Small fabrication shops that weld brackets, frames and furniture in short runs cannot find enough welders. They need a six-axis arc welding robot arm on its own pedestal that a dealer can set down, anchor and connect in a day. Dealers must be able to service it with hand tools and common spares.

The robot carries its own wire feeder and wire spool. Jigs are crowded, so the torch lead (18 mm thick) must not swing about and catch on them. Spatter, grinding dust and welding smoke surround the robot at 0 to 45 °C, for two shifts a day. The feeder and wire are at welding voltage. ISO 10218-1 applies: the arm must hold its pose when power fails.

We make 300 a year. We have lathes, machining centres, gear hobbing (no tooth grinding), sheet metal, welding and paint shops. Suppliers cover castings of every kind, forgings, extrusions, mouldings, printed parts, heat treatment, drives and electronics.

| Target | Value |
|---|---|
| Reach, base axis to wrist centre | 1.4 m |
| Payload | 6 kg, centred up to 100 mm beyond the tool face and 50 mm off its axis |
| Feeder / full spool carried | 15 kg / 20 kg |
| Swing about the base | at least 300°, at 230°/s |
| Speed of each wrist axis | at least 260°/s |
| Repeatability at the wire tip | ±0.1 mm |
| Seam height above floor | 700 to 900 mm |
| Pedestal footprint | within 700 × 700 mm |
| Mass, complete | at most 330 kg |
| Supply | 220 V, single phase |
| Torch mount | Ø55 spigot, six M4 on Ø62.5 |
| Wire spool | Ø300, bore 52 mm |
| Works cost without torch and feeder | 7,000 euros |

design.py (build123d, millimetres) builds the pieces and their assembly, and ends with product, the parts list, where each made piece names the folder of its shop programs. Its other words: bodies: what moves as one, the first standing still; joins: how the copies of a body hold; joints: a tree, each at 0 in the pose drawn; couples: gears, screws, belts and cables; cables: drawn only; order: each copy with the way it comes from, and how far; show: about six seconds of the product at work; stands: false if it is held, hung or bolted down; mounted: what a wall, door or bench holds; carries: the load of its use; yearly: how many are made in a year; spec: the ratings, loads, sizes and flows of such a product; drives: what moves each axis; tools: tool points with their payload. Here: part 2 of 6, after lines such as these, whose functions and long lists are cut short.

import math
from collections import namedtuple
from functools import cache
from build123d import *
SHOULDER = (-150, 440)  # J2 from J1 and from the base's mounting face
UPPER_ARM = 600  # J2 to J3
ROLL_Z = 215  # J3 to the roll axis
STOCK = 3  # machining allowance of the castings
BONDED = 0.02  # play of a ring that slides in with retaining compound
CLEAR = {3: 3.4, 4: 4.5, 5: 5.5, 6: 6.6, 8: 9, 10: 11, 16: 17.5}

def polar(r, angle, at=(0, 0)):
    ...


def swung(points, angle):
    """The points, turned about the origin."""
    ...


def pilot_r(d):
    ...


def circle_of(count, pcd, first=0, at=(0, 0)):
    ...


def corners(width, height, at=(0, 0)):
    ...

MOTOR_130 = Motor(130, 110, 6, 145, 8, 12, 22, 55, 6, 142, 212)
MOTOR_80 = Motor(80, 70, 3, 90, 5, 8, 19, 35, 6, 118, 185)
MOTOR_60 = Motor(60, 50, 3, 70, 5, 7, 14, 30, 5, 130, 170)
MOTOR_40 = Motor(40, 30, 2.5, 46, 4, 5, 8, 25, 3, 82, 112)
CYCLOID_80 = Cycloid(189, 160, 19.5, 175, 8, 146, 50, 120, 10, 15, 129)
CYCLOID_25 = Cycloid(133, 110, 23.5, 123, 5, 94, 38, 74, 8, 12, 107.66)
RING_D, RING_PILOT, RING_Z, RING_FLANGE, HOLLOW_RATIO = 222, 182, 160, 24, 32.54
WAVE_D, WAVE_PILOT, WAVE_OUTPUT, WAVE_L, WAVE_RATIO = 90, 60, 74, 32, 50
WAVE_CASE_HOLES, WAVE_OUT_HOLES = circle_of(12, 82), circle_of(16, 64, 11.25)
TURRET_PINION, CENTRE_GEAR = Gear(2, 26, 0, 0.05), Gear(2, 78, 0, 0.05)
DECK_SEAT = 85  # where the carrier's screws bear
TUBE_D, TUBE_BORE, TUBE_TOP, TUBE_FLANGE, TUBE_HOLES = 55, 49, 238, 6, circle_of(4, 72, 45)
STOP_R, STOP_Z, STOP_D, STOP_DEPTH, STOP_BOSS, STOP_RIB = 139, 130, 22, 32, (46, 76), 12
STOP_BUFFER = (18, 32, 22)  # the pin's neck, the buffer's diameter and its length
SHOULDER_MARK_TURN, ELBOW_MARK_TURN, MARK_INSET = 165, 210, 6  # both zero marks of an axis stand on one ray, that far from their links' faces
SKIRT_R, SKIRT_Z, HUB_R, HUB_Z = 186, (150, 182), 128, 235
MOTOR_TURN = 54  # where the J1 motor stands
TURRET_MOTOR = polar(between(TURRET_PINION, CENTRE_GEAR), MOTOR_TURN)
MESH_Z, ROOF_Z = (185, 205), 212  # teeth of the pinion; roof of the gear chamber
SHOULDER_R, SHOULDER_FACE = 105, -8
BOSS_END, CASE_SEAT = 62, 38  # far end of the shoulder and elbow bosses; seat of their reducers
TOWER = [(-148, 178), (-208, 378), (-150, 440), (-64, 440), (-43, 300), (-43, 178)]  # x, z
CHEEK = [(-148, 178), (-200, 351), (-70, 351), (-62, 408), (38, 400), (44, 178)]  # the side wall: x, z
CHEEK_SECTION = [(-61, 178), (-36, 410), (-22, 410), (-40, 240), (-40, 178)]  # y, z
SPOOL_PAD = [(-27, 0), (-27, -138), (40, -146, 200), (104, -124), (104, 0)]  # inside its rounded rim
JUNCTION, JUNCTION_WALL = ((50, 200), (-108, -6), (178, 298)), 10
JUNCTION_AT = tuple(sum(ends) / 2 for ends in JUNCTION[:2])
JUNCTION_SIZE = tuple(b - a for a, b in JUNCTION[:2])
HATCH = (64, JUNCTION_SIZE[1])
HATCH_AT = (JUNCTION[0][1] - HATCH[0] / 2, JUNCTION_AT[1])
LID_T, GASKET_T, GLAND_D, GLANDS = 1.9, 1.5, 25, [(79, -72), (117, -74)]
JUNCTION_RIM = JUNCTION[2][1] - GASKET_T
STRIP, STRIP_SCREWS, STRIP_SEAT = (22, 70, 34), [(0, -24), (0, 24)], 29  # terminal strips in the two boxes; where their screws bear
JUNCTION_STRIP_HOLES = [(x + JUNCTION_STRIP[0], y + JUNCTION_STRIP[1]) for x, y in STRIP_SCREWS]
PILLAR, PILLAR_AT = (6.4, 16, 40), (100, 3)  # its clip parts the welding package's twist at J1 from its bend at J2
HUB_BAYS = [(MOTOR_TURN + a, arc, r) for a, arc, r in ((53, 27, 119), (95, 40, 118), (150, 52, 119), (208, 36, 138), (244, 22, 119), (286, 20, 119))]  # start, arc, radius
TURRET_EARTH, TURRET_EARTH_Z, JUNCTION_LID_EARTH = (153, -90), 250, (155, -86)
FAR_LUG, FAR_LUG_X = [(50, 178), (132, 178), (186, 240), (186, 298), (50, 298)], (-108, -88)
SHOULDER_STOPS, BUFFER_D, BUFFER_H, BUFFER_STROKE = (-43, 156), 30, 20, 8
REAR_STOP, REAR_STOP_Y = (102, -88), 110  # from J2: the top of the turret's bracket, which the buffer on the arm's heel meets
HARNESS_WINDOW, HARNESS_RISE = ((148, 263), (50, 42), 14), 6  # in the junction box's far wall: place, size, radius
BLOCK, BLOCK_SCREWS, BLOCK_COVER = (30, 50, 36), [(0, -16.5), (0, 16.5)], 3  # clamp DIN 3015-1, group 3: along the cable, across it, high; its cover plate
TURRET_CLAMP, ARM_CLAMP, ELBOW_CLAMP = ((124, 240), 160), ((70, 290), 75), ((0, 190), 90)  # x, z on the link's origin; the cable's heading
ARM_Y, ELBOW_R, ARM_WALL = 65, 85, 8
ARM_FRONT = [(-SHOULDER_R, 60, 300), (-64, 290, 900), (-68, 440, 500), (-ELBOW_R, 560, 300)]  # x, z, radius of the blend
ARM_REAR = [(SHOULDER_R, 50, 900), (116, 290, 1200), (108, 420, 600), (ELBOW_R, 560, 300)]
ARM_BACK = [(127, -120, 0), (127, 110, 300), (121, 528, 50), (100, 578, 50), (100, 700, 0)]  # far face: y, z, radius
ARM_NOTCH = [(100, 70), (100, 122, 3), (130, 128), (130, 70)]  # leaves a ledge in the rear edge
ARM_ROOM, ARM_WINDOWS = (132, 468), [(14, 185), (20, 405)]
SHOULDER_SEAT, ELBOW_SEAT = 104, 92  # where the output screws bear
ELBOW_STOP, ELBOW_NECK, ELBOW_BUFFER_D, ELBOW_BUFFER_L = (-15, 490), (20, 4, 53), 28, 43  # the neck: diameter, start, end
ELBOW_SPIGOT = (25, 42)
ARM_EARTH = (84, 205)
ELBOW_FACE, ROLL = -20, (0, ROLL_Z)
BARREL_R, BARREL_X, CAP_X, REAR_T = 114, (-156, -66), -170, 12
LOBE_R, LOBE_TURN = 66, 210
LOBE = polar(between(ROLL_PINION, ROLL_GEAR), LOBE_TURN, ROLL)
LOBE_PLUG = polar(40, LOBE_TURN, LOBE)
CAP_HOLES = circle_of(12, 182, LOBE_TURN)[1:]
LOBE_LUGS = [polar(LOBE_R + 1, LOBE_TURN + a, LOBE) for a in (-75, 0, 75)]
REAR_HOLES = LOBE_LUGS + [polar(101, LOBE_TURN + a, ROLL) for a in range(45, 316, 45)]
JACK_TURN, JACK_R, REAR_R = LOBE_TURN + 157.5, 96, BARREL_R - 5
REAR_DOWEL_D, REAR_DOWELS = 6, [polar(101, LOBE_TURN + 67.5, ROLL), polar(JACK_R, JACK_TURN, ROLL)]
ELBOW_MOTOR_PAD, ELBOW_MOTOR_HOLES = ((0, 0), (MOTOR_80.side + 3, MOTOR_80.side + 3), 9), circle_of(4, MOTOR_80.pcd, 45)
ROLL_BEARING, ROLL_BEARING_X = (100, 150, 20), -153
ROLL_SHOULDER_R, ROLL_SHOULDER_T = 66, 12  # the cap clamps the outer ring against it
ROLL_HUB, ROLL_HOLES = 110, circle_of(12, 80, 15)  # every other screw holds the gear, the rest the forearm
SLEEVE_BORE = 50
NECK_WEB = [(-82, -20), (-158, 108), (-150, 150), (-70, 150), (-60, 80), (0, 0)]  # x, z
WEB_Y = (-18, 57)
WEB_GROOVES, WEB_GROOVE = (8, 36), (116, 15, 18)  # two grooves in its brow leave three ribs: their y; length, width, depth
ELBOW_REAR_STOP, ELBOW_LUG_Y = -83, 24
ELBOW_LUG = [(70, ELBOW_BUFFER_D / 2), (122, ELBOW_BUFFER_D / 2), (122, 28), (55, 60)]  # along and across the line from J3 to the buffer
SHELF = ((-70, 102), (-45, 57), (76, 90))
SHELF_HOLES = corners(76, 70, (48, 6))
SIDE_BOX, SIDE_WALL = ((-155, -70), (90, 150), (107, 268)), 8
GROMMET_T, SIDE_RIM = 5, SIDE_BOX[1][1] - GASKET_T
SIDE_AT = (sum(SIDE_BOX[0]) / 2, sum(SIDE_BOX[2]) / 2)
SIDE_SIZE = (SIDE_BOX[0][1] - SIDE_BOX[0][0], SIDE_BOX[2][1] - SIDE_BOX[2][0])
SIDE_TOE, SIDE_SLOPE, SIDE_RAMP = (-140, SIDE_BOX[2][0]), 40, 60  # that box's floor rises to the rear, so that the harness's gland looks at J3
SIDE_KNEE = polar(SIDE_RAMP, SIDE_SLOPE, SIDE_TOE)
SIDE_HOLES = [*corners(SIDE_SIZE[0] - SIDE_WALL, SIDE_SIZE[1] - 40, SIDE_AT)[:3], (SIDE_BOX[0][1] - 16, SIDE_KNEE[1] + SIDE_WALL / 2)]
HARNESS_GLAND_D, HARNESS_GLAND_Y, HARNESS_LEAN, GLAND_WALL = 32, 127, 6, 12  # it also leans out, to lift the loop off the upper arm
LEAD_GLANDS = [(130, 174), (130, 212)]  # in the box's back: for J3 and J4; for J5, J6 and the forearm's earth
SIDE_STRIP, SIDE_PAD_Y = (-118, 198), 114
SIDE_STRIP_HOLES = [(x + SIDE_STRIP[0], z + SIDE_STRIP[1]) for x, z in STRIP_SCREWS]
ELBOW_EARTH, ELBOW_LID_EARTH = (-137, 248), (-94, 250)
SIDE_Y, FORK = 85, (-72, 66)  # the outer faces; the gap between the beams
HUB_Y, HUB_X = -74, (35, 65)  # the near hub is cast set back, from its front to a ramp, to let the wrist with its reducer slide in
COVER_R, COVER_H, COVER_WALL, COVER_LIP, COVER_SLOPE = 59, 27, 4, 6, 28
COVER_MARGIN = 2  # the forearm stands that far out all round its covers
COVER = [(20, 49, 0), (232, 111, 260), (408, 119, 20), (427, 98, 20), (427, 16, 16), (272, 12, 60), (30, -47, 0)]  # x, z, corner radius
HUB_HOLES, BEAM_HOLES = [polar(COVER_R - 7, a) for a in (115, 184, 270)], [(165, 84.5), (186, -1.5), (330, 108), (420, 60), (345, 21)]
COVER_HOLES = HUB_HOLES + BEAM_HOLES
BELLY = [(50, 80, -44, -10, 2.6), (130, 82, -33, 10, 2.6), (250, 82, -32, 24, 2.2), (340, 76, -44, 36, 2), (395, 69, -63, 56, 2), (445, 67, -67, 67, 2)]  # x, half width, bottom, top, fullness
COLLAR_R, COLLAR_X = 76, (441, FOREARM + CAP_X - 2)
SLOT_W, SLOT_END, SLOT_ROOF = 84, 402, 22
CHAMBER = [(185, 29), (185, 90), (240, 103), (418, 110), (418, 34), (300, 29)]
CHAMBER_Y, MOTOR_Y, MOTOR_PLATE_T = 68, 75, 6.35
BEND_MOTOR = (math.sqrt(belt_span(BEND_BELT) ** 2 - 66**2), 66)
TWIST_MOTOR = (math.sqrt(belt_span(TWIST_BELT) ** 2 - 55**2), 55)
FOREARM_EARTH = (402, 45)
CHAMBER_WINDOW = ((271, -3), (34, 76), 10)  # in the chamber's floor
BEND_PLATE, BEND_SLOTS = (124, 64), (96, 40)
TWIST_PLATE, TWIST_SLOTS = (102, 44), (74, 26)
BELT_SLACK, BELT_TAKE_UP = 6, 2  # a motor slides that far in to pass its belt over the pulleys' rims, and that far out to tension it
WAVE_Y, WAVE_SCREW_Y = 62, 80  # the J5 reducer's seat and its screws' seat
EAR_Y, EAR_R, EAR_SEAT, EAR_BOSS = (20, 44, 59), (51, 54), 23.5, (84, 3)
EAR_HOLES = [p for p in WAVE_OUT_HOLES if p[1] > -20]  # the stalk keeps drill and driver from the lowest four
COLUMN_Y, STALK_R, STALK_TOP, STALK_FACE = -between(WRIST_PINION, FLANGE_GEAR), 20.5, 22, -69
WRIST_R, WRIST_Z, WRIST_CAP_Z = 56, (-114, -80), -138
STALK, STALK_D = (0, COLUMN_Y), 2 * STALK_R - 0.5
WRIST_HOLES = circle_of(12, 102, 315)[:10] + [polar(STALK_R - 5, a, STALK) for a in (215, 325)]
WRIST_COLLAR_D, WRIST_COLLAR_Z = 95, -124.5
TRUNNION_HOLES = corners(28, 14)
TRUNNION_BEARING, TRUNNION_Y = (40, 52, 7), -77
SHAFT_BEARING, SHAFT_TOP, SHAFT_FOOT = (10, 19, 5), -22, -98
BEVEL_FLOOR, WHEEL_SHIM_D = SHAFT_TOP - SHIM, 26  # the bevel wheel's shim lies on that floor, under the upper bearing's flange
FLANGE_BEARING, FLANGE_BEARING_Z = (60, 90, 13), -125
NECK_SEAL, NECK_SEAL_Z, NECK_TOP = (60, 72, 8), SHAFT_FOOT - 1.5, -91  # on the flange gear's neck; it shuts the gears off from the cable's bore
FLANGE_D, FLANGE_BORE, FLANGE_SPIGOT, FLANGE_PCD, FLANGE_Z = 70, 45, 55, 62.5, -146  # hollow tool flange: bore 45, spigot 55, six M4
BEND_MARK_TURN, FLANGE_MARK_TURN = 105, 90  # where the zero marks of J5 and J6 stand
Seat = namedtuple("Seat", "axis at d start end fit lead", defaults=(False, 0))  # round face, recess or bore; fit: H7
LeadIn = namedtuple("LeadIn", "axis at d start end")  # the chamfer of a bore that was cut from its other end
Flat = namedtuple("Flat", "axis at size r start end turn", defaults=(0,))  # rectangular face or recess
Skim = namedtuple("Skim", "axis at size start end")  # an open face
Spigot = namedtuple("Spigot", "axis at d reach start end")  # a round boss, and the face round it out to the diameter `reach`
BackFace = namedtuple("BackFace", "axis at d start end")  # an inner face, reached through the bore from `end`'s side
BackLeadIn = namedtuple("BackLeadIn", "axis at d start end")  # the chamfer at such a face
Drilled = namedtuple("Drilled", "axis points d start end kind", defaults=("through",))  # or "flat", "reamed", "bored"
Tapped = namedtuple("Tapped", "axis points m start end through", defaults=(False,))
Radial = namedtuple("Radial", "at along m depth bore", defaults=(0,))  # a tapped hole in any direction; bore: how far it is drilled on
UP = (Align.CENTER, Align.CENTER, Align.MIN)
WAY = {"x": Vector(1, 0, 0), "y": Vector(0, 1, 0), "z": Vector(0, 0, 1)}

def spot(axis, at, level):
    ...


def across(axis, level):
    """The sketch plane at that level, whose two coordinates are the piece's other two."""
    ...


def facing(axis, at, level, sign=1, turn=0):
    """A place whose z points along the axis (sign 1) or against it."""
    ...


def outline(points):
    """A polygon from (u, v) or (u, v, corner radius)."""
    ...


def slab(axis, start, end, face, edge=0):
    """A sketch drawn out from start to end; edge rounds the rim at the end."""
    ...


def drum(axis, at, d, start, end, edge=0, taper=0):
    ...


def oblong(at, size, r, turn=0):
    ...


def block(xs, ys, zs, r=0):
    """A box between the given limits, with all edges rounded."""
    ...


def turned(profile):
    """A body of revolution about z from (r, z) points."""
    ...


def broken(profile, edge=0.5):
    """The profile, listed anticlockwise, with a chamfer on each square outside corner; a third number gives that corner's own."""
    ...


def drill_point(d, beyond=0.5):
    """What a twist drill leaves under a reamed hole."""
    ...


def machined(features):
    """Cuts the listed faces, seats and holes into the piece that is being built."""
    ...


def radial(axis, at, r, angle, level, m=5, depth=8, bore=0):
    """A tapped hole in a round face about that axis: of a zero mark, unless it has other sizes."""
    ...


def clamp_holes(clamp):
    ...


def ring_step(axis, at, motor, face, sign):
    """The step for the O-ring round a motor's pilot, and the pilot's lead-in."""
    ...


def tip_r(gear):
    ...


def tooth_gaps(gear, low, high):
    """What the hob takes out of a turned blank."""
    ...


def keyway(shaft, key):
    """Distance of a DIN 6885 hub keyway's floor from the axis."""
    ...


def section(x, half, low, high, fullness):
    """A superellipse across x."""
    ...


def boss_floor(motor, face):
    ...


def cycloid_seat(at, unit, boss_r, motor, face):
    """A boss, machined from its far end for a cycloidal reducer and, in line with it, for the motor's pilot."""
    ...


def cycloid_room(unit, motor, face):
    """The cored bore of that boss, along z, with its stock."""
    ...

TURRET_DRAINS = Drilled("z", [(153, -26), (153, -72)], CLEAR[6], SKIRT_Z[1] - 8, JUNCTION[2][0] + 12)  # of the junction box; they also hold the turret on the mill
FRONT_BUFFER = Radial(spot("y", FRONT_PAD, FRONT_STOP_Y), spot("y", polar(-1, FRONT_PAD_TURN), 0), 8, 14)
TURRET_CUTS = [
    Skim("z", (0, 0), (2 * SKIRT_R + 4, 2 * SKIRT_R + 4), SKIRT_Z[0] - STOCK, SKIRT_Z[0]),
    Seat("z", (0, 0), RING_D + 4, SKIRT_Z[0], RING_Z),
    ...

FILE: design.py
@cache
def turret_casting():
    with BuildPart() as tower:
        add(slab("y", CHEEK_SECTION[0][0], BOSS_END - 2, outline(TOWER)))
        add(slab("x", -220, 60, outline([CHEEK_SECTION[0], (-42.5, 351), (SHOULDER_FACE + 4, 351), (SHOULDER_FACE + 4, 450), (70, 450), (70, 178)])), mode=Mode.INTERSECT)
        fillet([e for e in tower.edges() if e.center().X < -140 and TOWER[0][1] + 1 < e.center().Z < TOWER[1][1] + 1], 5)
        front = [(-170, 205), (-126, 205, 6), (-150, 322, 6), (-210, 322)]
        add(slab("y", -30, 46, outline(front)), mode=Mode.SUBTRACT)
        rear = [(-30, HUB_Z), (-112, HUB_Z, 8), (-130, 325, 8), (-30, 340)]
        add(slab("y", -35, 46, outline(rear)), mode=Mode.SUBTRACT)
    with BuildPart() as cheek:
        add(slab("y", -70, 0, outline([(x, z, 8 if z > 390 else 0) for x, z in CHEEK])))
        add(slab("x", -220, 60, outline(CHEEK_SECTION)), mode=Mode.INTERSECT)
        fillet([e for e in cheek.faces().sort_by(SortBy.AREA)[-1].edges() if e.center().Z > CHEEK[0][1] + 1], 5)
    with BuildPart() as pockets:  # the underside is cored out round the reducer's ring
        add(turned([(HUB_R - 8, SKIRT_Z[0] - 4), (SKIRT_R - 7, SKIRT_Z[0] - 4), (SKIRT_R - 8, SKIRT_Z[1] - 8, 5), (HUB_R - 7, SKIRT_Z[1] - 8, 5)]))
        add(block((HUB_R - 10, SKIRT_R), (-STOP_RIB / 2, STOP_RIB / 2), (SKIRT_Z[0] - 5, SKIRT_Z[1])), mode=Mode.SUBTRACT)
    with BuildPart() as bays:  # the gear chamber is cored out between ribs, and so is the boss between the motor's screws
        for start, arc, r in HUB_BAYS:
            with BuildSketch(Plane.XZ.rotated((0, 0, start))):
                add(outline([(56, ROOF_Z - 6), (80, ROOF_Z - 6), (80, 190), (r, 190, 5), (r, HUB_Z - 10, 5), (56, HUB_Z - 10, 4)]))
            revolve(axis=Axis.Z, revolution_arc=arc)
        for start in range(57, 360, 90):
            with BuildSketch(Plane(facing("y", SHOULDER, 0, 1, start) * Location(Plane.XZ))):
                add(outline([(61, 2, 4), (76, 2, 4), (76, 24), (61, 24)]))
            revolve(axis=Axis(spot("y", SHOULDER, 0), WAY["y"]), revolution_arc=66)
    with BuildPart() as junction:
        (x0, x1), (y0, y1), (z0, z1) = JUNCTION
        add(block((x0 + JUNCTION_WALL, x1 - JUNCTION_WALL), (y0 + JUNCTION_WALL, y1 - JUNCTION_WALL), (z0 + 10, JUNCTION_RIM - JUNCTION_WALL), 6))
        add(slab("z", z1 - 20, z1 + 20, oblong(HATCH_AT, [side - 2 * JUNCTION_WALL for side in HATCH], 6)))
        for x, y in JUNCTION_STRIP_HOLES:
            add(slab("z", z0, HUB_Z, oblong((x + 8, y), (32, 14), 6)), mode=Mode.SUBTRACT)
        add(slab("z", z0, TURRET_EARTH_Z, oblong((TURRET_EARTH[0], TURRET_EARTH[1] - 5), (14, 24), 6)), mode=Mode.SUBTRACT)
        add(drum("z", (0, 0), 2 * HUB_R, z0, HUB_Z, 6), mode=Mode.SUBTRACT)
        add(block((x0, 96), (y0, y0 + JUNCTION_WALL + 6), (z0, z1 - 6)), mode=Mode.SUBTRACT)  # pad behind the spool post
        add(slab("y", y1 - 15, y1 + 5, oblong(*HARNESS_WINDOW)))  # way out to the upper arm
    with BuildPart() as lug:
        add(slab("x", FAR_LUG_X[1], FAR_LUG_X[0], outline([(y, z, 5 if y > 150 else 0) for y, z in FAR_LUG]), 3))
        add(slab("x", FAR_LUG_X[0] - 1, FAR_LUG_X[0] + 12, outline([(120, 205, 4), (160, 248, 4), (120, 248, 4)])), mode=Mode.SUBTRACT)
        with Locations(Plane(FRONT_BUFFER.at, (0, 1, 0), FRONT_BUFFER.along)):  # the buffer's pad; above it the lug is cut back to clear the arm
            Cylinder(BUFFER_D / 2 + 3, 24, align=UP)
            with Locations((0, 0, -6)):
                Box(84, 200, 30, align=(Align.CENTER, Align.CENTER, Align.MAX), mode=Mode.SUBTRACT)
    with BuildPart() as bracket:
        x, z = SHOULDER[0] + REAR_STOP[0], SHOULDER[1] + REAR_STOP[1]
        reach = REAR_STOP_Y + BUFFER_D / 2 + 1
        add(slab("x", x - 10, x + 6, outline([(48, HUB_Z - 5), (100, HUB_Z - 5), (reach - 2, z - 12), (48, z - 12)])))
        add(block((x - BUFFER_D / 2 - 1, x + 11), (48, reach), (z - 16, z), 2))  # short on one side, for the cutter of the motor's seat
    with BuildSketch() as hub:
        Circle(HUB_R - 8)
        add(outline(SPOOL_PAD))
        offset(amount=16)
        offset(amount=-8)
    with BuildPart() as turret:
        add(drum("z", (0, 0), 2 * SKIRT_R, SKIRT_Z[0] - STOCK, SKIRT_Z[1], 5))
        add(slab("z", SKIRT_Z[1] - 4, HUB_Z, hub.sketch, 6))
        fillet(turret.edges(Select.NEW), 5)
        add(slab("z", HUB_Z - 2, HUB_Z + 1, oblong(TURRET_MOTOR, (MOTOR_130.side + 8, MOTOR_130.side + 8), 12, MOTOR_TURN)), mode=Mode.SUBTRACT)
        add(slab("z", HUB_Z + STOCK, ROOF_Z - 2, oblong(TURRET_MOTOR, (MOTOR_130.side + 4, MOTOR_130.side + 4), 32, MOTOR_TURN), 4))
        add(drum("z", TURRET_MOTOR, 82, SKIRT_Z[1] - 4, ROOF_Z))
        add(slab("z", JUNCTION_RIM + STOCK, JUNCTION[2][0], oblong(JUNCTION_AT, JUNCTION_SIZE, 10), 8))
        add(slab("z", HUB_Z - 2, JUNCTION_RIM + STOCK, oblong((PILLAR_AT[0], PILLAR_AT[1] - 5), (PILLAR[1] + 2, PILLAR[1] + 12), 8.5)))
        add(tower.part)
        add(cheek.part)
        add(drum("y", SHOULDER, 2 * SHOULDER_R, BOSS_END + STOCK, SHOULDER_FACE + 1.5, 6))
        add(slab("y", SHOULDER_FACE + 3, SHOULDER_FACE - STOCK, oblong(SHOULDER, (MOTOR_130.side + 4, MOTOR_130.side + 4), 12)))
        add(lug.part)
        add(bracket.part)
        add(pockets.part, mode=Mode.SUBTRACT)
        add(bays.part, mode=Mode.SUBTRACT)
        add(junction.part, mode=Mode.SUBTRACT)
        add(turned([(0, SKIRT_Z[0] - 4), (RING_D / 2 - 1, SKIRT_Z[0] - 4), (RING_D / 2 - 1, RING_Z - STOCK, 2), (RING_PILOT / 2 - STOCK, RING_Z - STOCK), (RING_PILOT / 2 - STOCK, ROOF_Z, 5),
                    (28, ROOF_Z), (28, HUB_Z + 4), (0, HUB_Z + 4)]), mode=Mode.SUBTRACT)
        add(drum("z", TURRET_MOTOR, 58, HUB_Z + 4, MESH_Z[0] - 3), mode=Mode.SUBTRACT)
        with Locations(facing("y", SHOULDER, 0)):
            add(cycloid_room(CYCLOID_80, MOTOR_130, SHOULDER_FACE), mode=Mode.SUBTRACT)
    return turret.part


def make_turret():
    with BuildPart() as turret:
        add(turret_casting())
        machined([TURRET_DRAINS, *TURRET_CUTS])
    return turret.part


# ================================================================ upper arm
ARM_DRAFT, ARM_EDGE = 2, 4
ARM_TOP = (0, UPPER_ARM)
ARM_HUBS = [((0, 0), CYCLOID_80, SHOULDER_SEAT), (ARM_TOP, CYCLOID_25, ELBOW_SEAT)]


def output_holes(unit, at=(0, 0)):
    return circle_of(unit.out_count, unit.out_pcd, 90, at)


def arm_back(z):
    """The far face's y at that height."""
    return next(y0 + (y1 - y0) * (z - z0) / (z1 - z0) for (y0, z0, _), (y1, z1, _) in zip(ARM_BACK, ARM_BACK[1:]) if z0 <= z <= z1)


ARM_ZEROS = [((0, 0), SHOULDER_R, SHOULDER_MARK_TURN), (ARM_TOP, ELBOW_R, ELBOW_MARK_TURN)]
ARM_MARKS = [radial("y", at, r, turn, ARM_Y + MARK_INSET) for at, r, turn in ARM_ZEROS]
ARM_HOLDS = Drilled("y", [(-45, 84), (45, 84), (-38, UPPER_ARM - 62), (38, UPPER_ARM - 62)], CLEAR[8], ARM_Y, ARM_BACK[0][0])  # hold the arm on the router
ELBOW_STOP_HOLES = [Drilled("y", [ELBOW_STOP], CLEAR[6], ARM_Y, ARM_BACK[0][0]), Drilled("y", [ELBOW_STOP], ELBOW_SPIGOT[0], ARM_Y, ARM_Y + ELBOW_SPIGOT[1], "reamed")]  # a punch drives the pin out through the first
ARM_CLAMP_SEAT, ARM_EARTH_SEAT = (round(arm_back(z)) - 2 for _, z in (ARM_CLAMP[0], ARM_EARTH))
# The heel on the arm's rear edge, drawn as it stands on its stop; its buffer's seat keeps the casting's draft
HEEL_X, HEEL_Z, HEEL_Y = REAR_STOP[0], REAR_STOP[1] + BUFFER_H, ARM_Y + ARM_EDGE
HEEL_DRAFT = (REAR_STOP_Y - HEEL_Y) * math.tan(math.radians(ARM_DRAFT))
HEEL_STEPS = [(HEEL_Z - HEEL_DRAFT, ARM_BACK[0][0] - 1), (REAR_STOP[1] + BUFFER_STROKE, REAR_STOP_Y - BUFFER_D / 2 - 8)]  # under the buffer, and beside it: level, end in y
HEEL_SEAT, HEEL_WAY = swung([(HEEL_X, HEEL_Z), (0, math.cos(math.radians(ARM_DRAFT)))], -SHOULDER_STOPS[0])
REAR_BUFFER = Radial(spot("y", HEEL_SEAT, REAR_STOP_Y), spot("y", HEEL_WAY, -math.sin(math.radians(ARM_DRAFT))), 8, 14)
ARM_CUTS = [
    *[cut for at, unit, seat in ARM_HUBS for cut in (
        Seat("y", at, unit.pilot + 8, ARM_Y - 1, CASE_SEAT + unit.face - 3),
        Seat("y", at, unit.output, CASE_SEAT + unit.face - 3, CASE_SEAT + unit.face, True, 0.8),
        Drilled("y", output_holes(unit, at), CLEAR[unit.out_screw], CASE_SEAT + unit.face, seat + STOCK),
        Seat("y", at, unit.out_pcd + 22, seat + 12, seat),
        Tapped("y", [at], 12, seat, CASE_SEAT + unit.face, True))],
    *ELBOW_STOP_HOLES,
    *[Flat("y", polar(r + 15, turn, at), (30, 22), 5, ARM_Y - 1, ARM_Y + 2 * MARK_INSET, turn) for at, r, turn in ARM_ZEROS],
    Flat("y", ARM_CLAMP[0], (BLOCK[0] + 6, BLOCK[1] + 6), 7, ARM_BACK[0][0] + 1, ARM_CLAMP_SEAT, ARM_CLAMP[1]),
    Tapped("y", clamp_holes(ARM_CLAMP), 6, ARM_CLAMP_SEAT, ARM_CLAMP_SEAT - 17),
    Flat("y", (ARM_EARTH[0], ARM_EARTH[1] + 13), (16, 46), 7, ARM_BACK[0][0] + 1, ARM_EARTH_SEAT),
    Tapped("y", [ARM_EARTH], 6, ARM_EARTH_SEAT, ARM_EARTH_SEAT - 12),
    *ARM_MARKS,
    REAR_BUFFER,
]


@cache
def arm_face():
    with BuildSketch() as face:
        with BuildLine():
            Polyline((-SHOULDER_R, 0), *[p[:2] for p in ARM_FRONT], (-ELBOW_R, UPPER_ARM))
            ThreePointArc((-ELBOW_R, UPPER_ARM), (0, UPPER_ARM + ELBOW_R), (ELBOW_R, UPPER_ARM))
            Polyline((ELBOW_R, UPPER_ARM), *[p[:2] for p in ARM_REAR[::-1]], (SHOULDER_R, 0))
            ThreePointArc((SHOULDER_R, 0), (0, -SHOULDER_R), (-SHOULDER_R, 0))
        make_face()
        for x, z, r in ARM_FRONT + ARM_REAR:
            fillet(face.vertices().sort_by_distance((x, z, 0))[0], r)
    return face.sketch


@cache
def arm_body():
    with BuildPart() as body:
        with BuildSketch(across("y", ARM_Y)):
            add(arm_face())
        extrude(amount=80, dir=(0, 1, 0), taper=ARM_DRAFT)
        add(slab("x", -130, 130, outline(ARM_BACK + [(ARM_Y - 5, 700), (ARM_Y - 5, -120)])), mode=Mode.INTERSECT)
        back = body.faces().filter_by(lambda f: f.normal_at().Y > 0.8)
        fillet([e for f in back for e in f.edges() if abs((e % 0.5).X) < 0.999 or e.geom_type != GeomType.LINE], 10)
        fillet(body.faces().sort_by(Axis.Y)[0].edges(), ARM_EDGE)
        with BuildSketch(across("y", ARM_Y)):
            add(outline(ARM_NOTCH))
        extrude(amount=80, dir=(0, 1, 0), taper=-ARM_DRAFT, mode=Mode.SUBTRACT)
        for level, end in HEEL_STEPS:
            foot, toe, corner = swung([(HEEL_X - 34, level), (HEEL_X + 17, level), (HEEL_X + 17, HEEL_Z + 18)], -SHOULDER_STOPS[0])
            with BuildSketch(across("y", HEEL_Y)):
                add(outline([foot, toe, (*corner, 5), (92, 84), (80, 40)]))
            extrude(amount=end - HEEL_Y, dir=(0, 1, 0), taper=ARM_DRAFT)
        for at, unit, seat in ARM_HUBS:  # pockets for the output screws
            add(drum("y", at, unit.out_pcd + 24 + 0.28 * (140 - seat), 140, seat + STOCK, 3, 8), mode=Mode.SUBTRACT)
    return body.part


@cache
def arm_room():
    """The hollow, with the two windows that carry its core, and pads under the clamp and the earth screw."""
    (low, high), (x, z) = ARM_ROOM, ARM_CLAMP[0]
    with BuildPart() as room:
        with BuildSketch(across("y", ARM_Y + ARM_WALL)):
            add(arm_face())
            offset(amount=-ARM_WALL - 2)
        extrude(amount=70, dir=(0, 1, 0))
        add(slab("x", -130, 130, outline([(ARM_Y, low), (arm_back(low) - ARM_WALL, low, 10), (arm_back(high) - ARM_WALL, high, 10), (ARM_Y, high)])), mode=Mode.INTERSECT)
        add(block((x - 28, 130), (ARM_Y + 32, 140), (z - 16, z + 16), 5), mode=Mode.SUBTRACT)
        add(block((ARM_EARTH[0] - 12, 130), (ARM_Y + 40, 140), (ARM_EARTH[1] - 12, ARM_EARTH[1] + 12), 5), mode=Mode.SUBTRACT)
        for at in ARM_WINDOWS:
            add(slab("y", ARM_Y + 30, 150, oblong(at, (60, 100), 29)))
    return room.part


def arm_recess(at, unit):
    return drum("y", at, unit.pilot + 8 - 2 * STOCK, ARM_Y - 1, CASE_SEAT + unit.face - 3 - STOCK, 2)


@cache
def upper_arm_casting():
    with BuildPart() as casting:
        add(arm_body())
        add(arm_room(), mode=Mode.SUBTRACT)
        for at, unit, _ in ARM_HUBS:
            add(arm_recess(at, unit), mode=Mode.SUBTRACT)
    return casting.part


def make_upper_arm():
    with BuildPart() as arm:
        add(upper_arm_casting())
        machined([ARM_HOLDS, *ARM_CUTS])
        with Locations(facing("y", ELBOW_STOP, ARM_Y + ELBOW_SPIGOT[1])):
            add(drill_point(ELBOW_SPIGOT[0] - 0.4), mode=Mode.SUBTRACT)
    return arm.part


# ================================================================ elbow
ELBOW_MARKS = [radial("y", (0, 0), ELBOW_R, ELBOW_MARK_TURN, BOSS_END - MARK_INSET)]
OUTLET_Z, PLUG_SEAT = 60, CAP_X + 1.5  # of the grease of J3, over the motor; the lobe's spot face
ELBOW_OUTLET = Radial((0, WEB_Y[0], OUTLET_Z), (0, 1, 0), 12, 13, 22)
BARREL_HOLES = [radial("x", ROLL, BARREL_R, 174, x, 4, 5.5) for x in (-148, -126)]
SHELF_EDGE_HOLES = [Radial((x, SHELF[1][0], SHELF[2][0] + 6), (0, 1, 0), 5, 8) for x in (-19, 80)]  # for a user's cable clips
ELBOW_RADIALS = [*ELBOW_MARKS, ELBOW_OUTLET, *BARREL_HOLES, *SHELF_EDGE_HOLES]
GEAR_WALL = ROLL_BEARING_X + ROLL_BEARING[2] + ROLL_SHOULDER_T  # where the gear chamber begins
LEAD_PAD = tuple(sum(ends) / 2 for ends in zip(*LEAD_GLANDS))
HARNESS_SEAT = Pos(spot("y", polar(3, SIDE_SLOPE - 90, polar(SIDE_RAMP / 2 - 2, SIDE_SLOPE, SIDE_TOE)), HARNESS_GLAND_Y)) * Rot(Y=180 - SIDE_SLOPE) * Rot(X=-HARNESS_LEAN)
HARNESS_SEAT_CUTS = [Seat("z", (0, 0), HARNESS_GLAND_D + 13, STOCK, 0), Tapped("z", [(0, 0)], HARNESS_GLAND_D, 0, -GLAND_WALL - 2, True)]  # on that seat's own origin
ELBOW_CUTS = [
    Seat("x", ROLL, 2 * BARREL_R + 2, BARREL_X[1] + STOCK + 0.4, BARREL_X[1]),
    Seat("x", LOBE, 2 * LOBE_R + 22, BARREL_X[1] + STOCK, BARREL_X[1]),
    Flat("x", LEAD_PAD, (42, 80), 16, BARREL_X[1] + STOCK, BARREL_X[1]),
    Tapped("x", LEAD_GLANDS, GLAND_D, BARREL_X[1], BARREL_X[1] - GLAND_WALL, True),
    Tapped("x", REAR_HOLES, 5, BARREL_X[1], BARREL_X[1] - 11),
    Drilled("x", REAR_DOWELS, REAR_DOWEL_D, BARREL_X[1], BARREL_X[1] - 9, "reamed"),
    Seat("x", ROLL, 2 * BARREL_R + 1.5, CAP_X - 1, BARREL_X[0]),
    Seat("x", ROLL, ROLL_BEARING[1], BARREL_X[0], ROLL_BEARING_X + ROLL_BEARING[2], True, 0.8),
    Tapped("x", [(y, z + ROLL_Z) for y, z in CAP_HOLES], 8, BARREL_X[0], BARREL_X[0] + 18),
    Drilled("x", [LOBE_PLUG], 19, CAP_X, PLUG_SEAT, "flat"),
    Tapped("x", [LOBE_PLUG], 12, PLUG_SEAT, CAP_X + 12, True),
    *cycloid_seat((0, 0), CYCLOID_25, ELBOW_R, MOTOR_80, ELBOW_FACE),
    Skim("y", SIDE_AT, (SIDE_SIZE[0] + 4, SIDE_SIZE[1] + 4), SIDE_RIM + STOCK, SIDE_RIM),
    Tapped("y", SIDE_HOLES, 4, SIDE_RIM, SIDE_RIM - 11),
    Flat("y", SIDE_STRIP, (STRIP[0] + 6, STRIP[1] + 6), 5, SIDE_PAD_Y + STOCK, SIDE_PAD_Y),
    Seat("y", ELBOW_EARTH, 18, SIDE_PAD_Y + STOCK, SIDE_PAD_Y),
    Tapped("y", SIDE_STRIP_HOLES, 4, SIDE_PAD_Y, SIDE_PAD_Y - 7.5),
    Tapped("y", [ELBOW_EARTH], 6, SIDE_PAD_Y, SIDE_PAD_Y - 10),
    Flat("y", (0, 0), (MOTOR_80.side + 6, MOTOR_80.side + 6), 9, ELBOW_FACE - STOCK, ELBOW_FACE),
    *ring_step("y", (0, 0), MOTOR_80, ELBOW_FACE, 1),
    Tapped("y", ELBOW_MOTOR_HOLES, 5, ELBOW_FACE, ELBOW_FACE + 12),
    Flat("z", (48, 6), (116, 108), 9, SHELF[2][1] + STOCK, SHELF[2][1]),
    Tapped("z", SHELF_HOLES[1:2], 8, SHELF[2][1], SHELF[2][1] - 16),
    Tapped("z", SHELF_HOLES[2:] + SHELF_HOLES[:1], 8, SHELF[2][1], SHELF[2][0], True),
    *ELBOW_RADIALS,
]


@cache
def gear_case_face():
    """Barrel and lobe from the end, with the lugs of the rear plate's screws."""
    with BuildSketch() as face:
        with Locations(ROLL):
            Circle(REAR_R)
        with Locations(LOBE):
            Circle(LOBE_R)
        with Locations(*LOBE_LUGS):
            Circle(8)
        fillet([v for v in face.vertices() if sum(abs(math.dist((v.X, v.Y), at) - r) < 0.01 for at, r in [(ROLL, REAR_R), (LOBE, LOBE_R), *((p, 8) for p in LOBE_LUGS)]) > 1], 8.5)
    return face.sketch


def side_face(inset=0):
    """The box on the elbow's far side, or what lies that far inside it."""
    (x0, x1), _, (z0, z1) = SIDE_BOX
    with BuildSketch() as face:
        add(outline([(x0, z0), SIDE_TOE, SIDE_KNEE, (x1, SIDE_KNEE[1]), (x1, z1), (x0, z1)]))
        offset(amount=-inset - 4, kind=Kind.INTERSECTION)
        offset(amount=4)
    return face.sketch

@cache
def elbow_casting():
    front, rear, shoulder = BARREL_X[0] - STOCK, BARREL_X[1] + STOCK, GEAR_WALL - ROLL_SHOULDER_T - STOCK
    with BuildPart() as web:
        add(slab("y", WEB_Y[1], -52, outline(NECK_WEB)))
        add(slab("x", -170, 10, outline([(WEB_Y[0] + 1, -30), (WEB_Y[0] + 1, 5), (-50, 125), (-50, 160), (70, 160), (70, -30)])), mode=Mode.INTERSECT)
        brow = web.faces().filter_by(lambda f: f.normal_at().X < -0.7 and f.normal_at().Z < -0.3).sort_by(SortBy.AREA)[-1]
        fillet([e for e in brow.edges() if NECK_WEB[0][1] + 1 < e.center().Z < NECK_WEB[1][1] - 1], 4)
        add(slab("y", -60, WEB_Y[0] + 3, outline([(-82, 22, 4), (-112, 104, 4), (-40, 104), (20, 60), (20, -10), (-60, -10)])), mode=Mode.SUBTRACT)
        add(slab("y", -60, WEB_Y[0] + 3, outline([(-98, 25, 2.5), (-141, 97, 5), (-116, 97, 5)]), 2), mode=Mode.SUBTRACT)  # pocket in its near side
        up = Vector(spot("y", NECK_WEB[1], 0)) - Vector(spot("y", NECK_WEB[0], 0))
        with BuildSketch(*[Plane(Vector(spot("y", NECK_WEB[0], y)) + up / 2, up, brow.normal_at()) for y in WEB_GROOVES]):
            SlotOverall(*WEB_GROOVE[:2])
        extrude(amount=-WEB_GROOVE[2], taper=8, mode=Mode.SUBTRACT)
    with BuildPart() as crescent:
        add(drum("x", LOBE, 2 * LOBE_R - 18, GEAR_WALL + 1, CAP_X + 12, 4))
        add(drum("x", ROLL, 2 * BARREL_R + 10, CAP_X, GEAR_WALL + 2), mode=Mode.SUBTRACT)
    with BuildPart() as side_room:
        add(slab("y", SIDE_RIM + 20, SIDE_BOX[1][0] + SIDE_WALL, side_face(SIDE_WALL), 3))
        add(drum("x", ROLL, 2 * BARREL_R + 1, front, rear), mode=Mode.SUBTRACT)
        add(slab("y", SIDE_BOX[1][0], SIDE_PAD_Y + STOCK, oblong(SIDE_STRIP, STRIP[:2], 5)), mode=Mode.SUBTRACT)
        add(drum("y", ELBOW_EARTH, 14, SIDE_BOX[1][0], SIDE_PAD_Y + STOCK), mode=Mode.SUBTRACT)
    with BuildPart() as elbow:
        add(drum("x", ROLL, 2 * BARREL_R, front, rear))
        add(drum("x", LOBE, 2 * LOBE_R, rear, CAP_X, 7))
        fillet(elbow.edges(Select.NEW).filter_by(GeomType.LINE), 5)
        add(drum("y", (0, 0), 2 * ELBOW_R, BOSS_END + STOCK, WEB_Y[0], 4))
        add(slab("y", WEB_Y[0] + 2, ELBOW_FACE - STOCK, oblong(*ELBOW_MOTOR_PAD)))
        add(web.part)
        bearing_on = math.degrees(math.atan2(ELBOW_STOP[1] - UPPER_ARM, ELBOW_STOP[0])) - ELBOW_REAR_STOP
        add(slab("y", ELBOW_LUG_Y, WEB_Y[1], outline([(*p, 4 * (0 < k < 3)) for k, p in enumerate(swung(ELBOW_LUG, bearing_on))])))
        for at in LOBE_LUGS:
            add(drum("x", at, 16, rear, rear - 32, 4))
        add(slab("y", SIDE_BOX[1][0], SIDE_RIM + STOCK, side_face()))
        add(slab("x", SIDE_BOX[0][1] - 2, rear, oblong(LEAD_PAD, (36, 74), 16)))
        with Locations(HARNESS_SEAT):
            add(drum("z", (0, 0), HARNESS_GLAND_D + 10, -SIDE_WALL, STOCK))
        (x0, x1), (y0, y1), (z0, z1) = SHELF
        add(slab("z", z0, z1 - 2, oblong(((x0 + x1) / 2, (y0 + y1) / 2), (x1 - x0, y1 - y0), 8)))
        add(slab("z", z1 - 4, z1 + STOCK, oblong((48, 6), (x1 * 2 - 98, y1 - y0 - 2), 8)))
        add(slab("y", -4, 22, outline([(-70, 40), (70, 30), (x1 - 8, z0 + 2), (-70, z0 + 2)])))
        add(side_room.part, mode=Mode.SUBTRACT)
        with Locations(facing("x", ROLL, 0)):
            add(turned([(0, front - 1), (72, front - 1), (72, shoulder), (ROLL_SHOULDER_R, shoulder), (ROLL_SHOULDER_R, GEAR_WALL, 2), (BARREL_R - 9, GEAR_WALL, 6),
                        (BARREL_R - 9, rear - 21, 6), (90, rear - 19), (90, rear + 1), (0, rear + 1)]), mode=Mode.SUBTRACT)
        add(drum("x", LOBE, 2 * LOBE_R - 13, rear + 1, GEAR_WALL - 0.5, 2), mode=Mode.SUBTRACT)
        add(crescent.part, mode=Mode.SUBTRACT)
        add(drum("y", SIDE_STRIP_HOLES[1], 14, BARREL_R - 4, BARREL_R - 16, 2))  # keeps the strip's upper screw out of the grease
        with Locations(facing("y", (0, 0), 0)):
            add(cycloid_room(CYCLOID_25, MOTOR_80, ELBOW_FACE), mode=Mode.SUBTRACT)
        add(drum("y", (0, OUTLET_Z - 5), 22, boss_floor(MOTOR_80, ELBOW_FACE) + 1, 12), mode=Mode.SUBTRACT)  # leads the grease to its outlet
    return elbow.part


def make_elbow():
    with BuildPart() as elbow:
        add(elbow_casting())
        machined(ELBOW_CUTS)
        with Locations(HARNESS_SEAT):
            machined(HARNESS_SEAT_CUTS)
    return elbow.part


# ================================================================ forearm
FOREARM_MARKS = [radial("x", (0, 0), COLLAR_R, LOBE_TURN, COLLAR_X[0] + 9), radial("y", (0, 0), COVER_R + 2, BEND_MARK_TURN, FORK[1] + 9)]
HUB_HOLE = radial("y", (0, 0), COVER_R + 2, 86, (HUB_Y - SIDE_Y) / 2)
BEND_PLATE_HOLES, TWIST_PLATE_HOLES = corners(*BEND_SLOTS, BEND_MOTOR), corners(*TWIST_SLOTS, TWIST_MOTOR)


def plate_pocket(at, plate, side):
    return Flat("y", (at[0] - (BELT_SLACK - BELT_TAKE_UP) / 2, at[1]), (plate[0] + BELT_SLACK + BELT_TAKE_UP + 1, plate[1] + 4), 7, side * SIDE_Y, side * MOTOR_Y)


FOREARM_CUTS = [
    Skim("y", (182, 28), (500, 194), SIDE_Y + STOCK, SIDE_Y),
    Seat("y", (0, 0), WAVE_D + 4, SIDE_Y, WAVE_SCREW_Y),
    Seat("y", (0, 0), WAVE_PILOT, WAVE_SCREW_Y, WAVE_Y - STOCK, True),
    BackFace("y", (0, 0), WAVE_D + 8, WAVE_Y - STOCK, WAVE_Y),
    BackLeadIn("y", (0, 0), WAVE_PILOT, WAVE_Y, WAVE_Y + 0.6),
    plate_pocket(BEND_MOTOR, BEND_PLATE, 1),
    Drilled("y", WAVE_CASE_HOLES, CLEAR[4], WAVE_SCREW_Y, WAVE_Y),
    Tapped("y", BEND_PLATE_HOLES, 4, MOTOR_Y, CHAMBER_Y - 1, True),
    Tapped("y", HUB_HOLES, 4, SIDE_Y, FORK[1], True),
    Tapped("y", BEAM_HOLES, 4, SIDE_Y, SIDE_Y - 9.2),
    Skim("y", (182, 28), (500, 194), -SIDE_Y - STOCK, -SIDE_Y),
    Seat("y", (0, 0), TRUNNION_BEARING[1], -SIDE_Y, TRUNNION_Y, True, 0.5),
    Seat("y", (0, 0), TRUNNION_BEARING[1] - 4, TRUNNION_Y, HUB_Y),
    plate_pocket(TWIST_MOTOR, TWIST_PLATE, -1),
    Tapped("y", TWIST_PLATE_HOLES, 4, -MOTOR_Y, 1 - CHAMBER_Y, True),
    Tapped("y", HUB_HOLES, 4, -SIDE_Y, HUB_Y, True),
    Tapped("y", BEAM_HOLES, 4, -SIDE_Y, 9.2 - SIDE_Y),
    Tapped("y", [FOREARM_EARTH], 6, -SIDE_Y, 11 - SIDE_Y),
    Seat("x", (0, 0), 2 * COLLAR_R + 2, COLLAR_X[1] + STOCK, COLLAR_X[1]),
    Seat("x", (0, 0), ROLL_HUB, COLLAR_X[1], COLLAR_X[1] - 3, True, 0.8),
    Tapped("x", ROLL_HOLES[::2], 6, COLLAR_X[1] - 3, COLLAR_X[1] - 20),
    *FOREARM_MARKS,
    HUB_HOLE,
]


@cache
def cover_face(grow=0):
    """The forearm from the side."""
    with BuildSketch() as face:
        add(outline(COVER))
        Circle(COVER_R)
        fillet([v for v in face.vertices() if v.X > 0 and abs(math.hypot(v.X, v.Y) - COVER_R) < 0.01 and abs(v.Y) > 1], 25)
        if grow:
            offset(amount=grow)
    return face.sketch


@cache
def forearm_casting():
    with BuildPart() as slot:  # open from below, for the torch cable
        half = SLOT_W / 2
        with BuildSketch(Plane.XY.offset(SLOT_ROOF)):
            with BuildLine():
                Polyline((SLOT_END - half, half), (235, half), (135, FORK[1]), (-80, FORK[1]), (-80, FORK[0]), (135, FORK[0]), (235, -half), (SLOT_END - half, -half))
                ThreePointArc((SLOT_END - half, -half), (SLOT_END, 0), (SLOT_END - half, half))
            make_face()
        extrude(amount=-110)
        add(slab("z", SLOT_ROOF - 1, 140, outline([(-80, FORK[0]), (CHAMBER[0][0] - 8, FORK[0], 25), (CHAMBER[0][0] - 8, FORK[1], 25), (-80, FORK[1])])))
        add(slab("z", -80, 80, outline([(-80, HUB_Y), (HUB_X[0], HUB_Y), (HUB_X[1], FORK[0] + 0.5), (-80, FORK[0] + 0.5)])))
    with BuildPart() as forearm:
        with BuildSketch(across("y", -SIDE_Y - STOCK)):
            add(cover_face(COVER_MARGIN))
        extrude(amount=2 * (SIDE_Y + STOCK), dir=(0, 1, 0))
        add(Solid.make_loft([section(*row) for row in BELLY]))
        fillet(forearm.edges(Select.NEW), 4)
        with Locations(facing("x", (0, 0), 0)):
            add(turned([(0, COLLAR_X[0] - 9), (60, COLLAR_X[0] - 9), (70, COLLAR_X[0], 4), (COLLAR_R, COLLAR_X[0], 3), (COLLAR_R, COLLAR_X[1] + STOCK), (0, COLLAR_X[1] + STOCK)]))
        add(slot.part, mode=Mode.SUBTRACT)
        add(drum("y", (0, 0), WAVE_D + 4, FORK[1] + 1, WAVE_Y - STOCK))
        add(drum("y", (0, 0), WAVE_PILOT - 2 * STOCK, WAVE_Y - STOCK - 1, SIDE_Y + STOCK + 1), mode=Mode.SUBTRACT)
        add(drum("y", (0, 0), TRUNNION_BEARING[1] - 4 - 2 * STOCK, FORK[0] + 1, -SIDE_Y - STOCK - 1), mode=Mode.SUBTRACT)
        add(drum("x", (0, 0), SLEEVE_BORE + 4, SLOT_END - 26, COLLAR_X[1] + STOCK + 1), mode=Mode.SUBTRACT)
        add(slab("y", -CHAMBER_Y, CHAMBER_Y, outline([(x, z, 6) for x, z in CHAMBER])), mode=Mode.SUBTRACT)
        add(slab("z", 10, CHAMBER[0][1] + 2, oblong(*CHAMBER_WINDOW)), mode=Mode.SUBTRACT)
        for at, motor, slots in ((BEND_MOTOR, MOTOR_60, BEND_SLOTS), (TWIST_MOTOR, MOTOR_40, TWIST_SLOTS)):
            add(slab("y", -SIDE_Y - STOCK - 1, SIDE_Y + STOCK + 1, oblong(at, (slots[0] - 14, motor.side + 3), 4)), mode=Mode.SUBTRACT)
    return forearm.part


def make_forearm():
    with BuildPart() as forearm:
        add(forearm_casting())
        machined(FOREARM_CUTS)
    return forearm.part


# ---------------------------------------------------------------- covers; side is -1 for the near one
COVER_SEAT = 12  # where its screws bear


def cover_cuts(side):
    return [Skim("y", (182, 28), (500, 194), -2 * side, 0),
            Drilled("y", COVER_HOLES, 8, side * COVER_H, side * COVER_SEAT, "flat"),
            Drilled("y", COVER_HOLES, CLEAR[4], side * COVER_SEAT, 0)]


def cover_shape(side, wall):
    """The cover's body, or with a wall the room in it: a lip, a slope and a flat crown."""
    slope = math.tan(math.radians(COVER_SLOPE))
    levels = [(-2, wall), (COVER_LIP - wall / 4, wall + 0.4), (COVER_H - wall, wall * 0.6 + (COVER_H - COVER_LIP) * slope)]
    with BuildPart() as shape:
        for height, inset in levels:
            with BuildSketch(across("y", side * height)):
                add(cover_face(-inset))
        loft(ruled=True)
        fillet(shape.faces().sort_by(Axis((0, 0, 0), (0, side, 0)))[-1].edges(), 5 - wall * 0.75)
    return shape.part


@cache
def cover_body(side):
    return cover_shape(side, 0)


@cache
def cover_room(side):
    with BuildPart() as room:
        add(cover_shape(side, COVER_WALL))
        for at in COVER_HOLES:
            add(drum("y", at, 14, side * COVER_H, -side * 3), mode=Mode.SUBTRACT)
    return room.part


@cache
def cover_casting(side):
    with BuildPart() as casting:
        add(cover_body(side))
        add(cover_room(side), mode=Mode.SUBTRACT)
    return casting.part


def make_near_cover():
    with BuildPart() as cover:
        add(cover_casting(-1))
        machined(cover_cuts(-1))
    return cover.part


def make_far_cover():
    with BuildPart() as cover:
        add(cover_casting(1))
        machined(cover_cuts(1))
    return cover.part


# ================================================================ wrist
BEVEL_ROOM, GEAR_ROOM, WRIST_FOOT = 32, 85, WRIST_COLLAR_Z - STOCK
WRIST_GREASE = [radial("z", (0, 0), WRIST_R, a, -105, 6, 10.5, 15) for a in (0, 120)]  # in and out of the room of the flange's gear and bearing, each midway between two screws of the cap
BEVEL_GREASE = [radial("z", STALK, STALK_D / 2, a, z, 6) for a, z in ((0, -16), (180, 11))]  # sealed bearings shut off the bevel gears' room: in under the wheel, out over the pinion
WRIST_MARK = radial("y", (0, 0), EAR_R[1], BEND_MARK_TURN, sum(EAR_Y[1:]) / 2, depth=10)
WRIST_RADIALS = [*WRIST_GREASE, *BEVEL_GREASE, WRIST_MARK]
WRIST_CUTS = [
    Skim("z", (0, 0), (2 * WRIST_R, 2 * WRIST_R), WRIST_FOOT, WRIST_COLLAR_Z),
    Spigot("z", (0, 0), 2 * pilot_r(WRIST_COLLAR_D), 2 * (STALK_R - COLUMN_Y + 1), WRIST_COLLAR_Z, WRIST_Z[0]),
    Seat("z", (0, 0), FLANGE_BEARING[1], WRIST_COLLAR_Z, FLANGE_BEARING_Z + FLANGE_BEARING[2], True, 0.5),
    Seat("z", (0, 0), GEAR_ROOM, FLANGE_BEARING_Z + FLANGE_BEARING[2], NECK_SEAL_Z),
    Seat("z", (0, 0), NECK_SEAL[1], NECK_SEAL_Z, NECK_SEAL_Z + NECK_SEAL[2], True, 0.5),
    Seat("z", (0, 0), NECK_SEAL[0] + 2, NECK_SEAL_Z + NECK_SEAL[2], NECK_TOP + 4),
    Tapped("z", WRIST_HOLES, 4, WRIST_Z[0], WRIST_Z[0] + 10),
    Seat("z", STALK, 2 * STALK_R + 3, STALK_TOP + STOCK, STALK_TOP),
    Seat("z", STALK, BEVEL_ROOM, STALK_TOP, BEVEL_FLOOR, True, 0.5),
    Drilled("z", [STALK], SHAFT_BEARING[1] - 0.5, BEVEL_FLOOR, WRIST_FOOT),
    Drilled("z", [STALK], SHAFT_BEARING[1] + BONDED, WRIST_COLLAR_Z, BEVEL_FLOOR, "bored"),  # from the same side as the flange bearing's seat, for the gears' centres
    LeadIn("z", STALK, SHAFT_BEARING[1] + BONDED, BEVEL_FLOOR, BEVEL_FLOOR - 0.3),
    Seat("y", (0, 0), 2 * EAR_R[1] + 2, EAR_Y[2] + STOCK, EAR_Y[2]),
    Seat("y", (0, 0), WAVE_D + 3, EAR_Y[2], WAVE_Y - WAVE_L + 2),
    Seat("y", (0, 0), WAVE_OUTPUT, WAVE_Y - WAVE_L + 2, WAVE_Y - WAVE_L, True, 0.5),
    Drilled("y", EAR_HOLES, CLEAR[3], WAVE_Y - WAVE_L, EAR_Y[0]),
    Seat("y", (0, 0), 44, STALK_FACE - STOCK, STALK_FACE),
    Seat("y", (0, 0), 22, STALK_FACE, COLUMN_Y - 10, True, 0.5),
    Tapped("y", TRUNNION_HOLES, 3, STALK_FACE, STALK_FACE + 7),
    Drilled("y", EAR_HOLES, 7, EAR_Y[0], EAR_SEAT, "flat"),
    *WRIST_RADIALS,
]


@cache
def wrist_face():
    """The barrel from below, with the lobe over the pinion."""
    with BuildSketch() as face:
        Circle(WRIST_R + 9)
        with Locations(STALK):
            Circle(STALK_R + 9)
        offset(amount=-9)
    return face.sketch


@cache
def wrist_casting():
    with BuildPart() as wrist:
        add(slab("z", WRIST_Z[0] - STOCK, WRIST_Z[1], wrist_face(), 2))
        add(drum("z", (0, 0), WRIST_COLLAR_D + 2 * STOCK, WRIST_Z[0], WRIST_FOOT))
        add(drum("z", STALK, STALK_D, WRIST_Z[1] - 4, STALK_TOP + STOCK))
        add(slab("z", WRIST_Z[1] - 4, -30, outline([(-31, EAR_Y[0] + EAR_BOSS[1], 5), (31, EAR_Y[0] + EAR_BOSS[1], 5), (22, 45, 8), (-22, 45, 8)])))
        fillet([e for e in wrist.edges(Select.NEW) if e.center().Z < WRIST_Z[1] + 0.01], 2.5)
        add(drum("y", (0, 0), 2 * STALK_R + 1, COLUMN_Y, STALK_FACE - STOCK))
        add(drum("y", (0, 0), 2 * EAR_R[0], EAR_Y[1] + 1, EAR_Y[0] + EAR_BOSS[1], 2))
        add(drum("y", (0, 0), EAR_BOSS[0], EAR_Y[1], EAR_Y[0], 1.5))
        add(drum("y", (0, 0), 2 * EAR_R[1], EAR_Y[2] + STOCK, EAR_Y[1], 2))
        add(drum("y", (0, 0), WAVE_D + 3 - 2 * STOCK, EAR_Y[2] + STOCK + 1, WAVE_Y - WAVE_L + 2 + STOCK, 2), mode=Mode.SUBTRACT)
        add(drum("z", (0, 0), FLANGE_BORE, WRIST_FOOT - 1, WRIST_Z[1] + 1), mode=Mode.SUBTRACT)
        add(drum("z", (0, 0), GEAR_ROOM - 2 * STOCK, WRIST_FOOT - 1, NECK_SEAL_Z - STOCK, 2), mode=Mode.SUBTRACT)
        add(drum("z", STALK, BEVEL_ROOM - 2 * STOCK, STALK_TOP + STOCK + 1, SHAFT_TOP + STOCK, 2), mode=Mode.SUBTRACT)
        add(drum("z", STALK, SHAFT_BEARING[1] - 4, STALK_TOP, WRIST_FOOT - 1), mode=Mode.SUBTRACT)
        add(block((-6, 6), (COLUMN_Y, 0), (WRIST_FOOT - 1, NECK_SEAL_Z - STOCK)), mode=Mode.SUBTRACT)
    return wrist.part


def make_wrist():
    with BuildPart() as wrist:
        add(wrist_casting())
        machined(WRIST_CUTS)
    return wrist.part


# ================================================================ turned pieces
# Profiles are (r, z), anticlockwise; z is the joint's own coordinate along the axis.
TUBE_FOOT = DECK_SEAT - TUBE_FLANGE
CABLE_TUBE = broken([(TUBE_BORE / 2, TUBE_FOOT, 1), (42, TUBE_FOOT), (42, DECK_SEAT), (pilot_r(TUBE_D), DECK_SEAT), (pilot_r(TUBE_D), TUBE_TOP, 1), (TUBE_BORE / 2, TUBE_TOP, 1)])
CABLE_TUBE_CUTS = [Drilled("z", TUBE_HOLES, CLEAR[5], TUBE_FOOT, DECK_SEAT)]


def make_cable_tube():
    with BuildPart() as tube:
        add(turned(CABLE_TUBE))
        machined(CABLE_TUBE_CUTS)
    return tube.part


STOP_FOOT, STOP_TOP = STOP_Z - STOP_DEPTH, SKIRT_Z[0] + STOP_BUFFER[2]
TURRET_STOP = broken([(0, STOP_FOOT), (pilot_r(STOP_D), STOP_FOOT, 1), (pilot_r(STOP_D), SKIRT_Z[0]), (STOP_BUFFER[0] / 2, SKIRT_Z[0]), (STOP_BUFFER[0] / 2, STOP_TOP, 1), (0, STOP_TOP)])


def make_turret_stop():
    with BuildPart() as pin:
        add(turned(TURRET_STOP))
    return pin.part


ELBOW_PIN = broken([(0, -ELBOW_SPIGOT[1]), (pilot_r(ELBOW_SPIGOT[0]), -ELBOW_SPIGOT[1], 1), (pilot_r(ELBOW_SPIGOT[0]), 0), (ELBOW_NECK[0] / 2, ELBOW_NECK[1]), (ELBOW_NECK[0] / 2, ELBOW_NECK[2], 1.5), (0, ELBOW_NECK[2])])


def make_elbow_stop():
    with BuildPart() as pin:
        add(turned(ELBOW_PIN))
    return pin.part


PINION_TOP, PINION_HUB_R = 222, 20
PINION_SCREW_Z = (MESH_Z[1] + PINION_TOP) / 2
TURRET_PINION_BLANK = broken([(MOTOR_130.shaft / 2, MESH_Z[0]), (tip_r(TURRET_PINION), MESH_Z[0]), (tip_r(TURRET_PINION), MESH_Z[1]), (PINION_HUB_R, MESH_Z[1]), (PINION_HUB_R, PINION_TOP), (MOTOR_130.shaft / 2, PINION_TOP)])
TURRET_PINION_CUTS = [Tapped("x", [(0, PINION_SCREW_Z)], 6, PINION_HUB_R, MOTOR_130.shaft / 2, True)]


def make_turret_pinion():
    with BuildPart() as pinion:
        add(turned(TURRET_PINION_BLANK))
        add(tooth_gaps(TURRET_PINION, *MESH_Z), mode=Mode.SUBTRACT)
        add(block((0, keyway(MOTOR_130.shaft, MOTOR_130.key)), (-MOTOR_130.key / 2, MOTOR_130.key / 2), (MESH_Z[0], PINION_TOP)), mode=Mode.SUBTRACT)
        machined(TURRET_PINION_CUTS)
    return pinion.part


ROLL_SEAL, ROLL_SEAL_X = (ROLL_HUB, 130, 12), CAP_X + 3
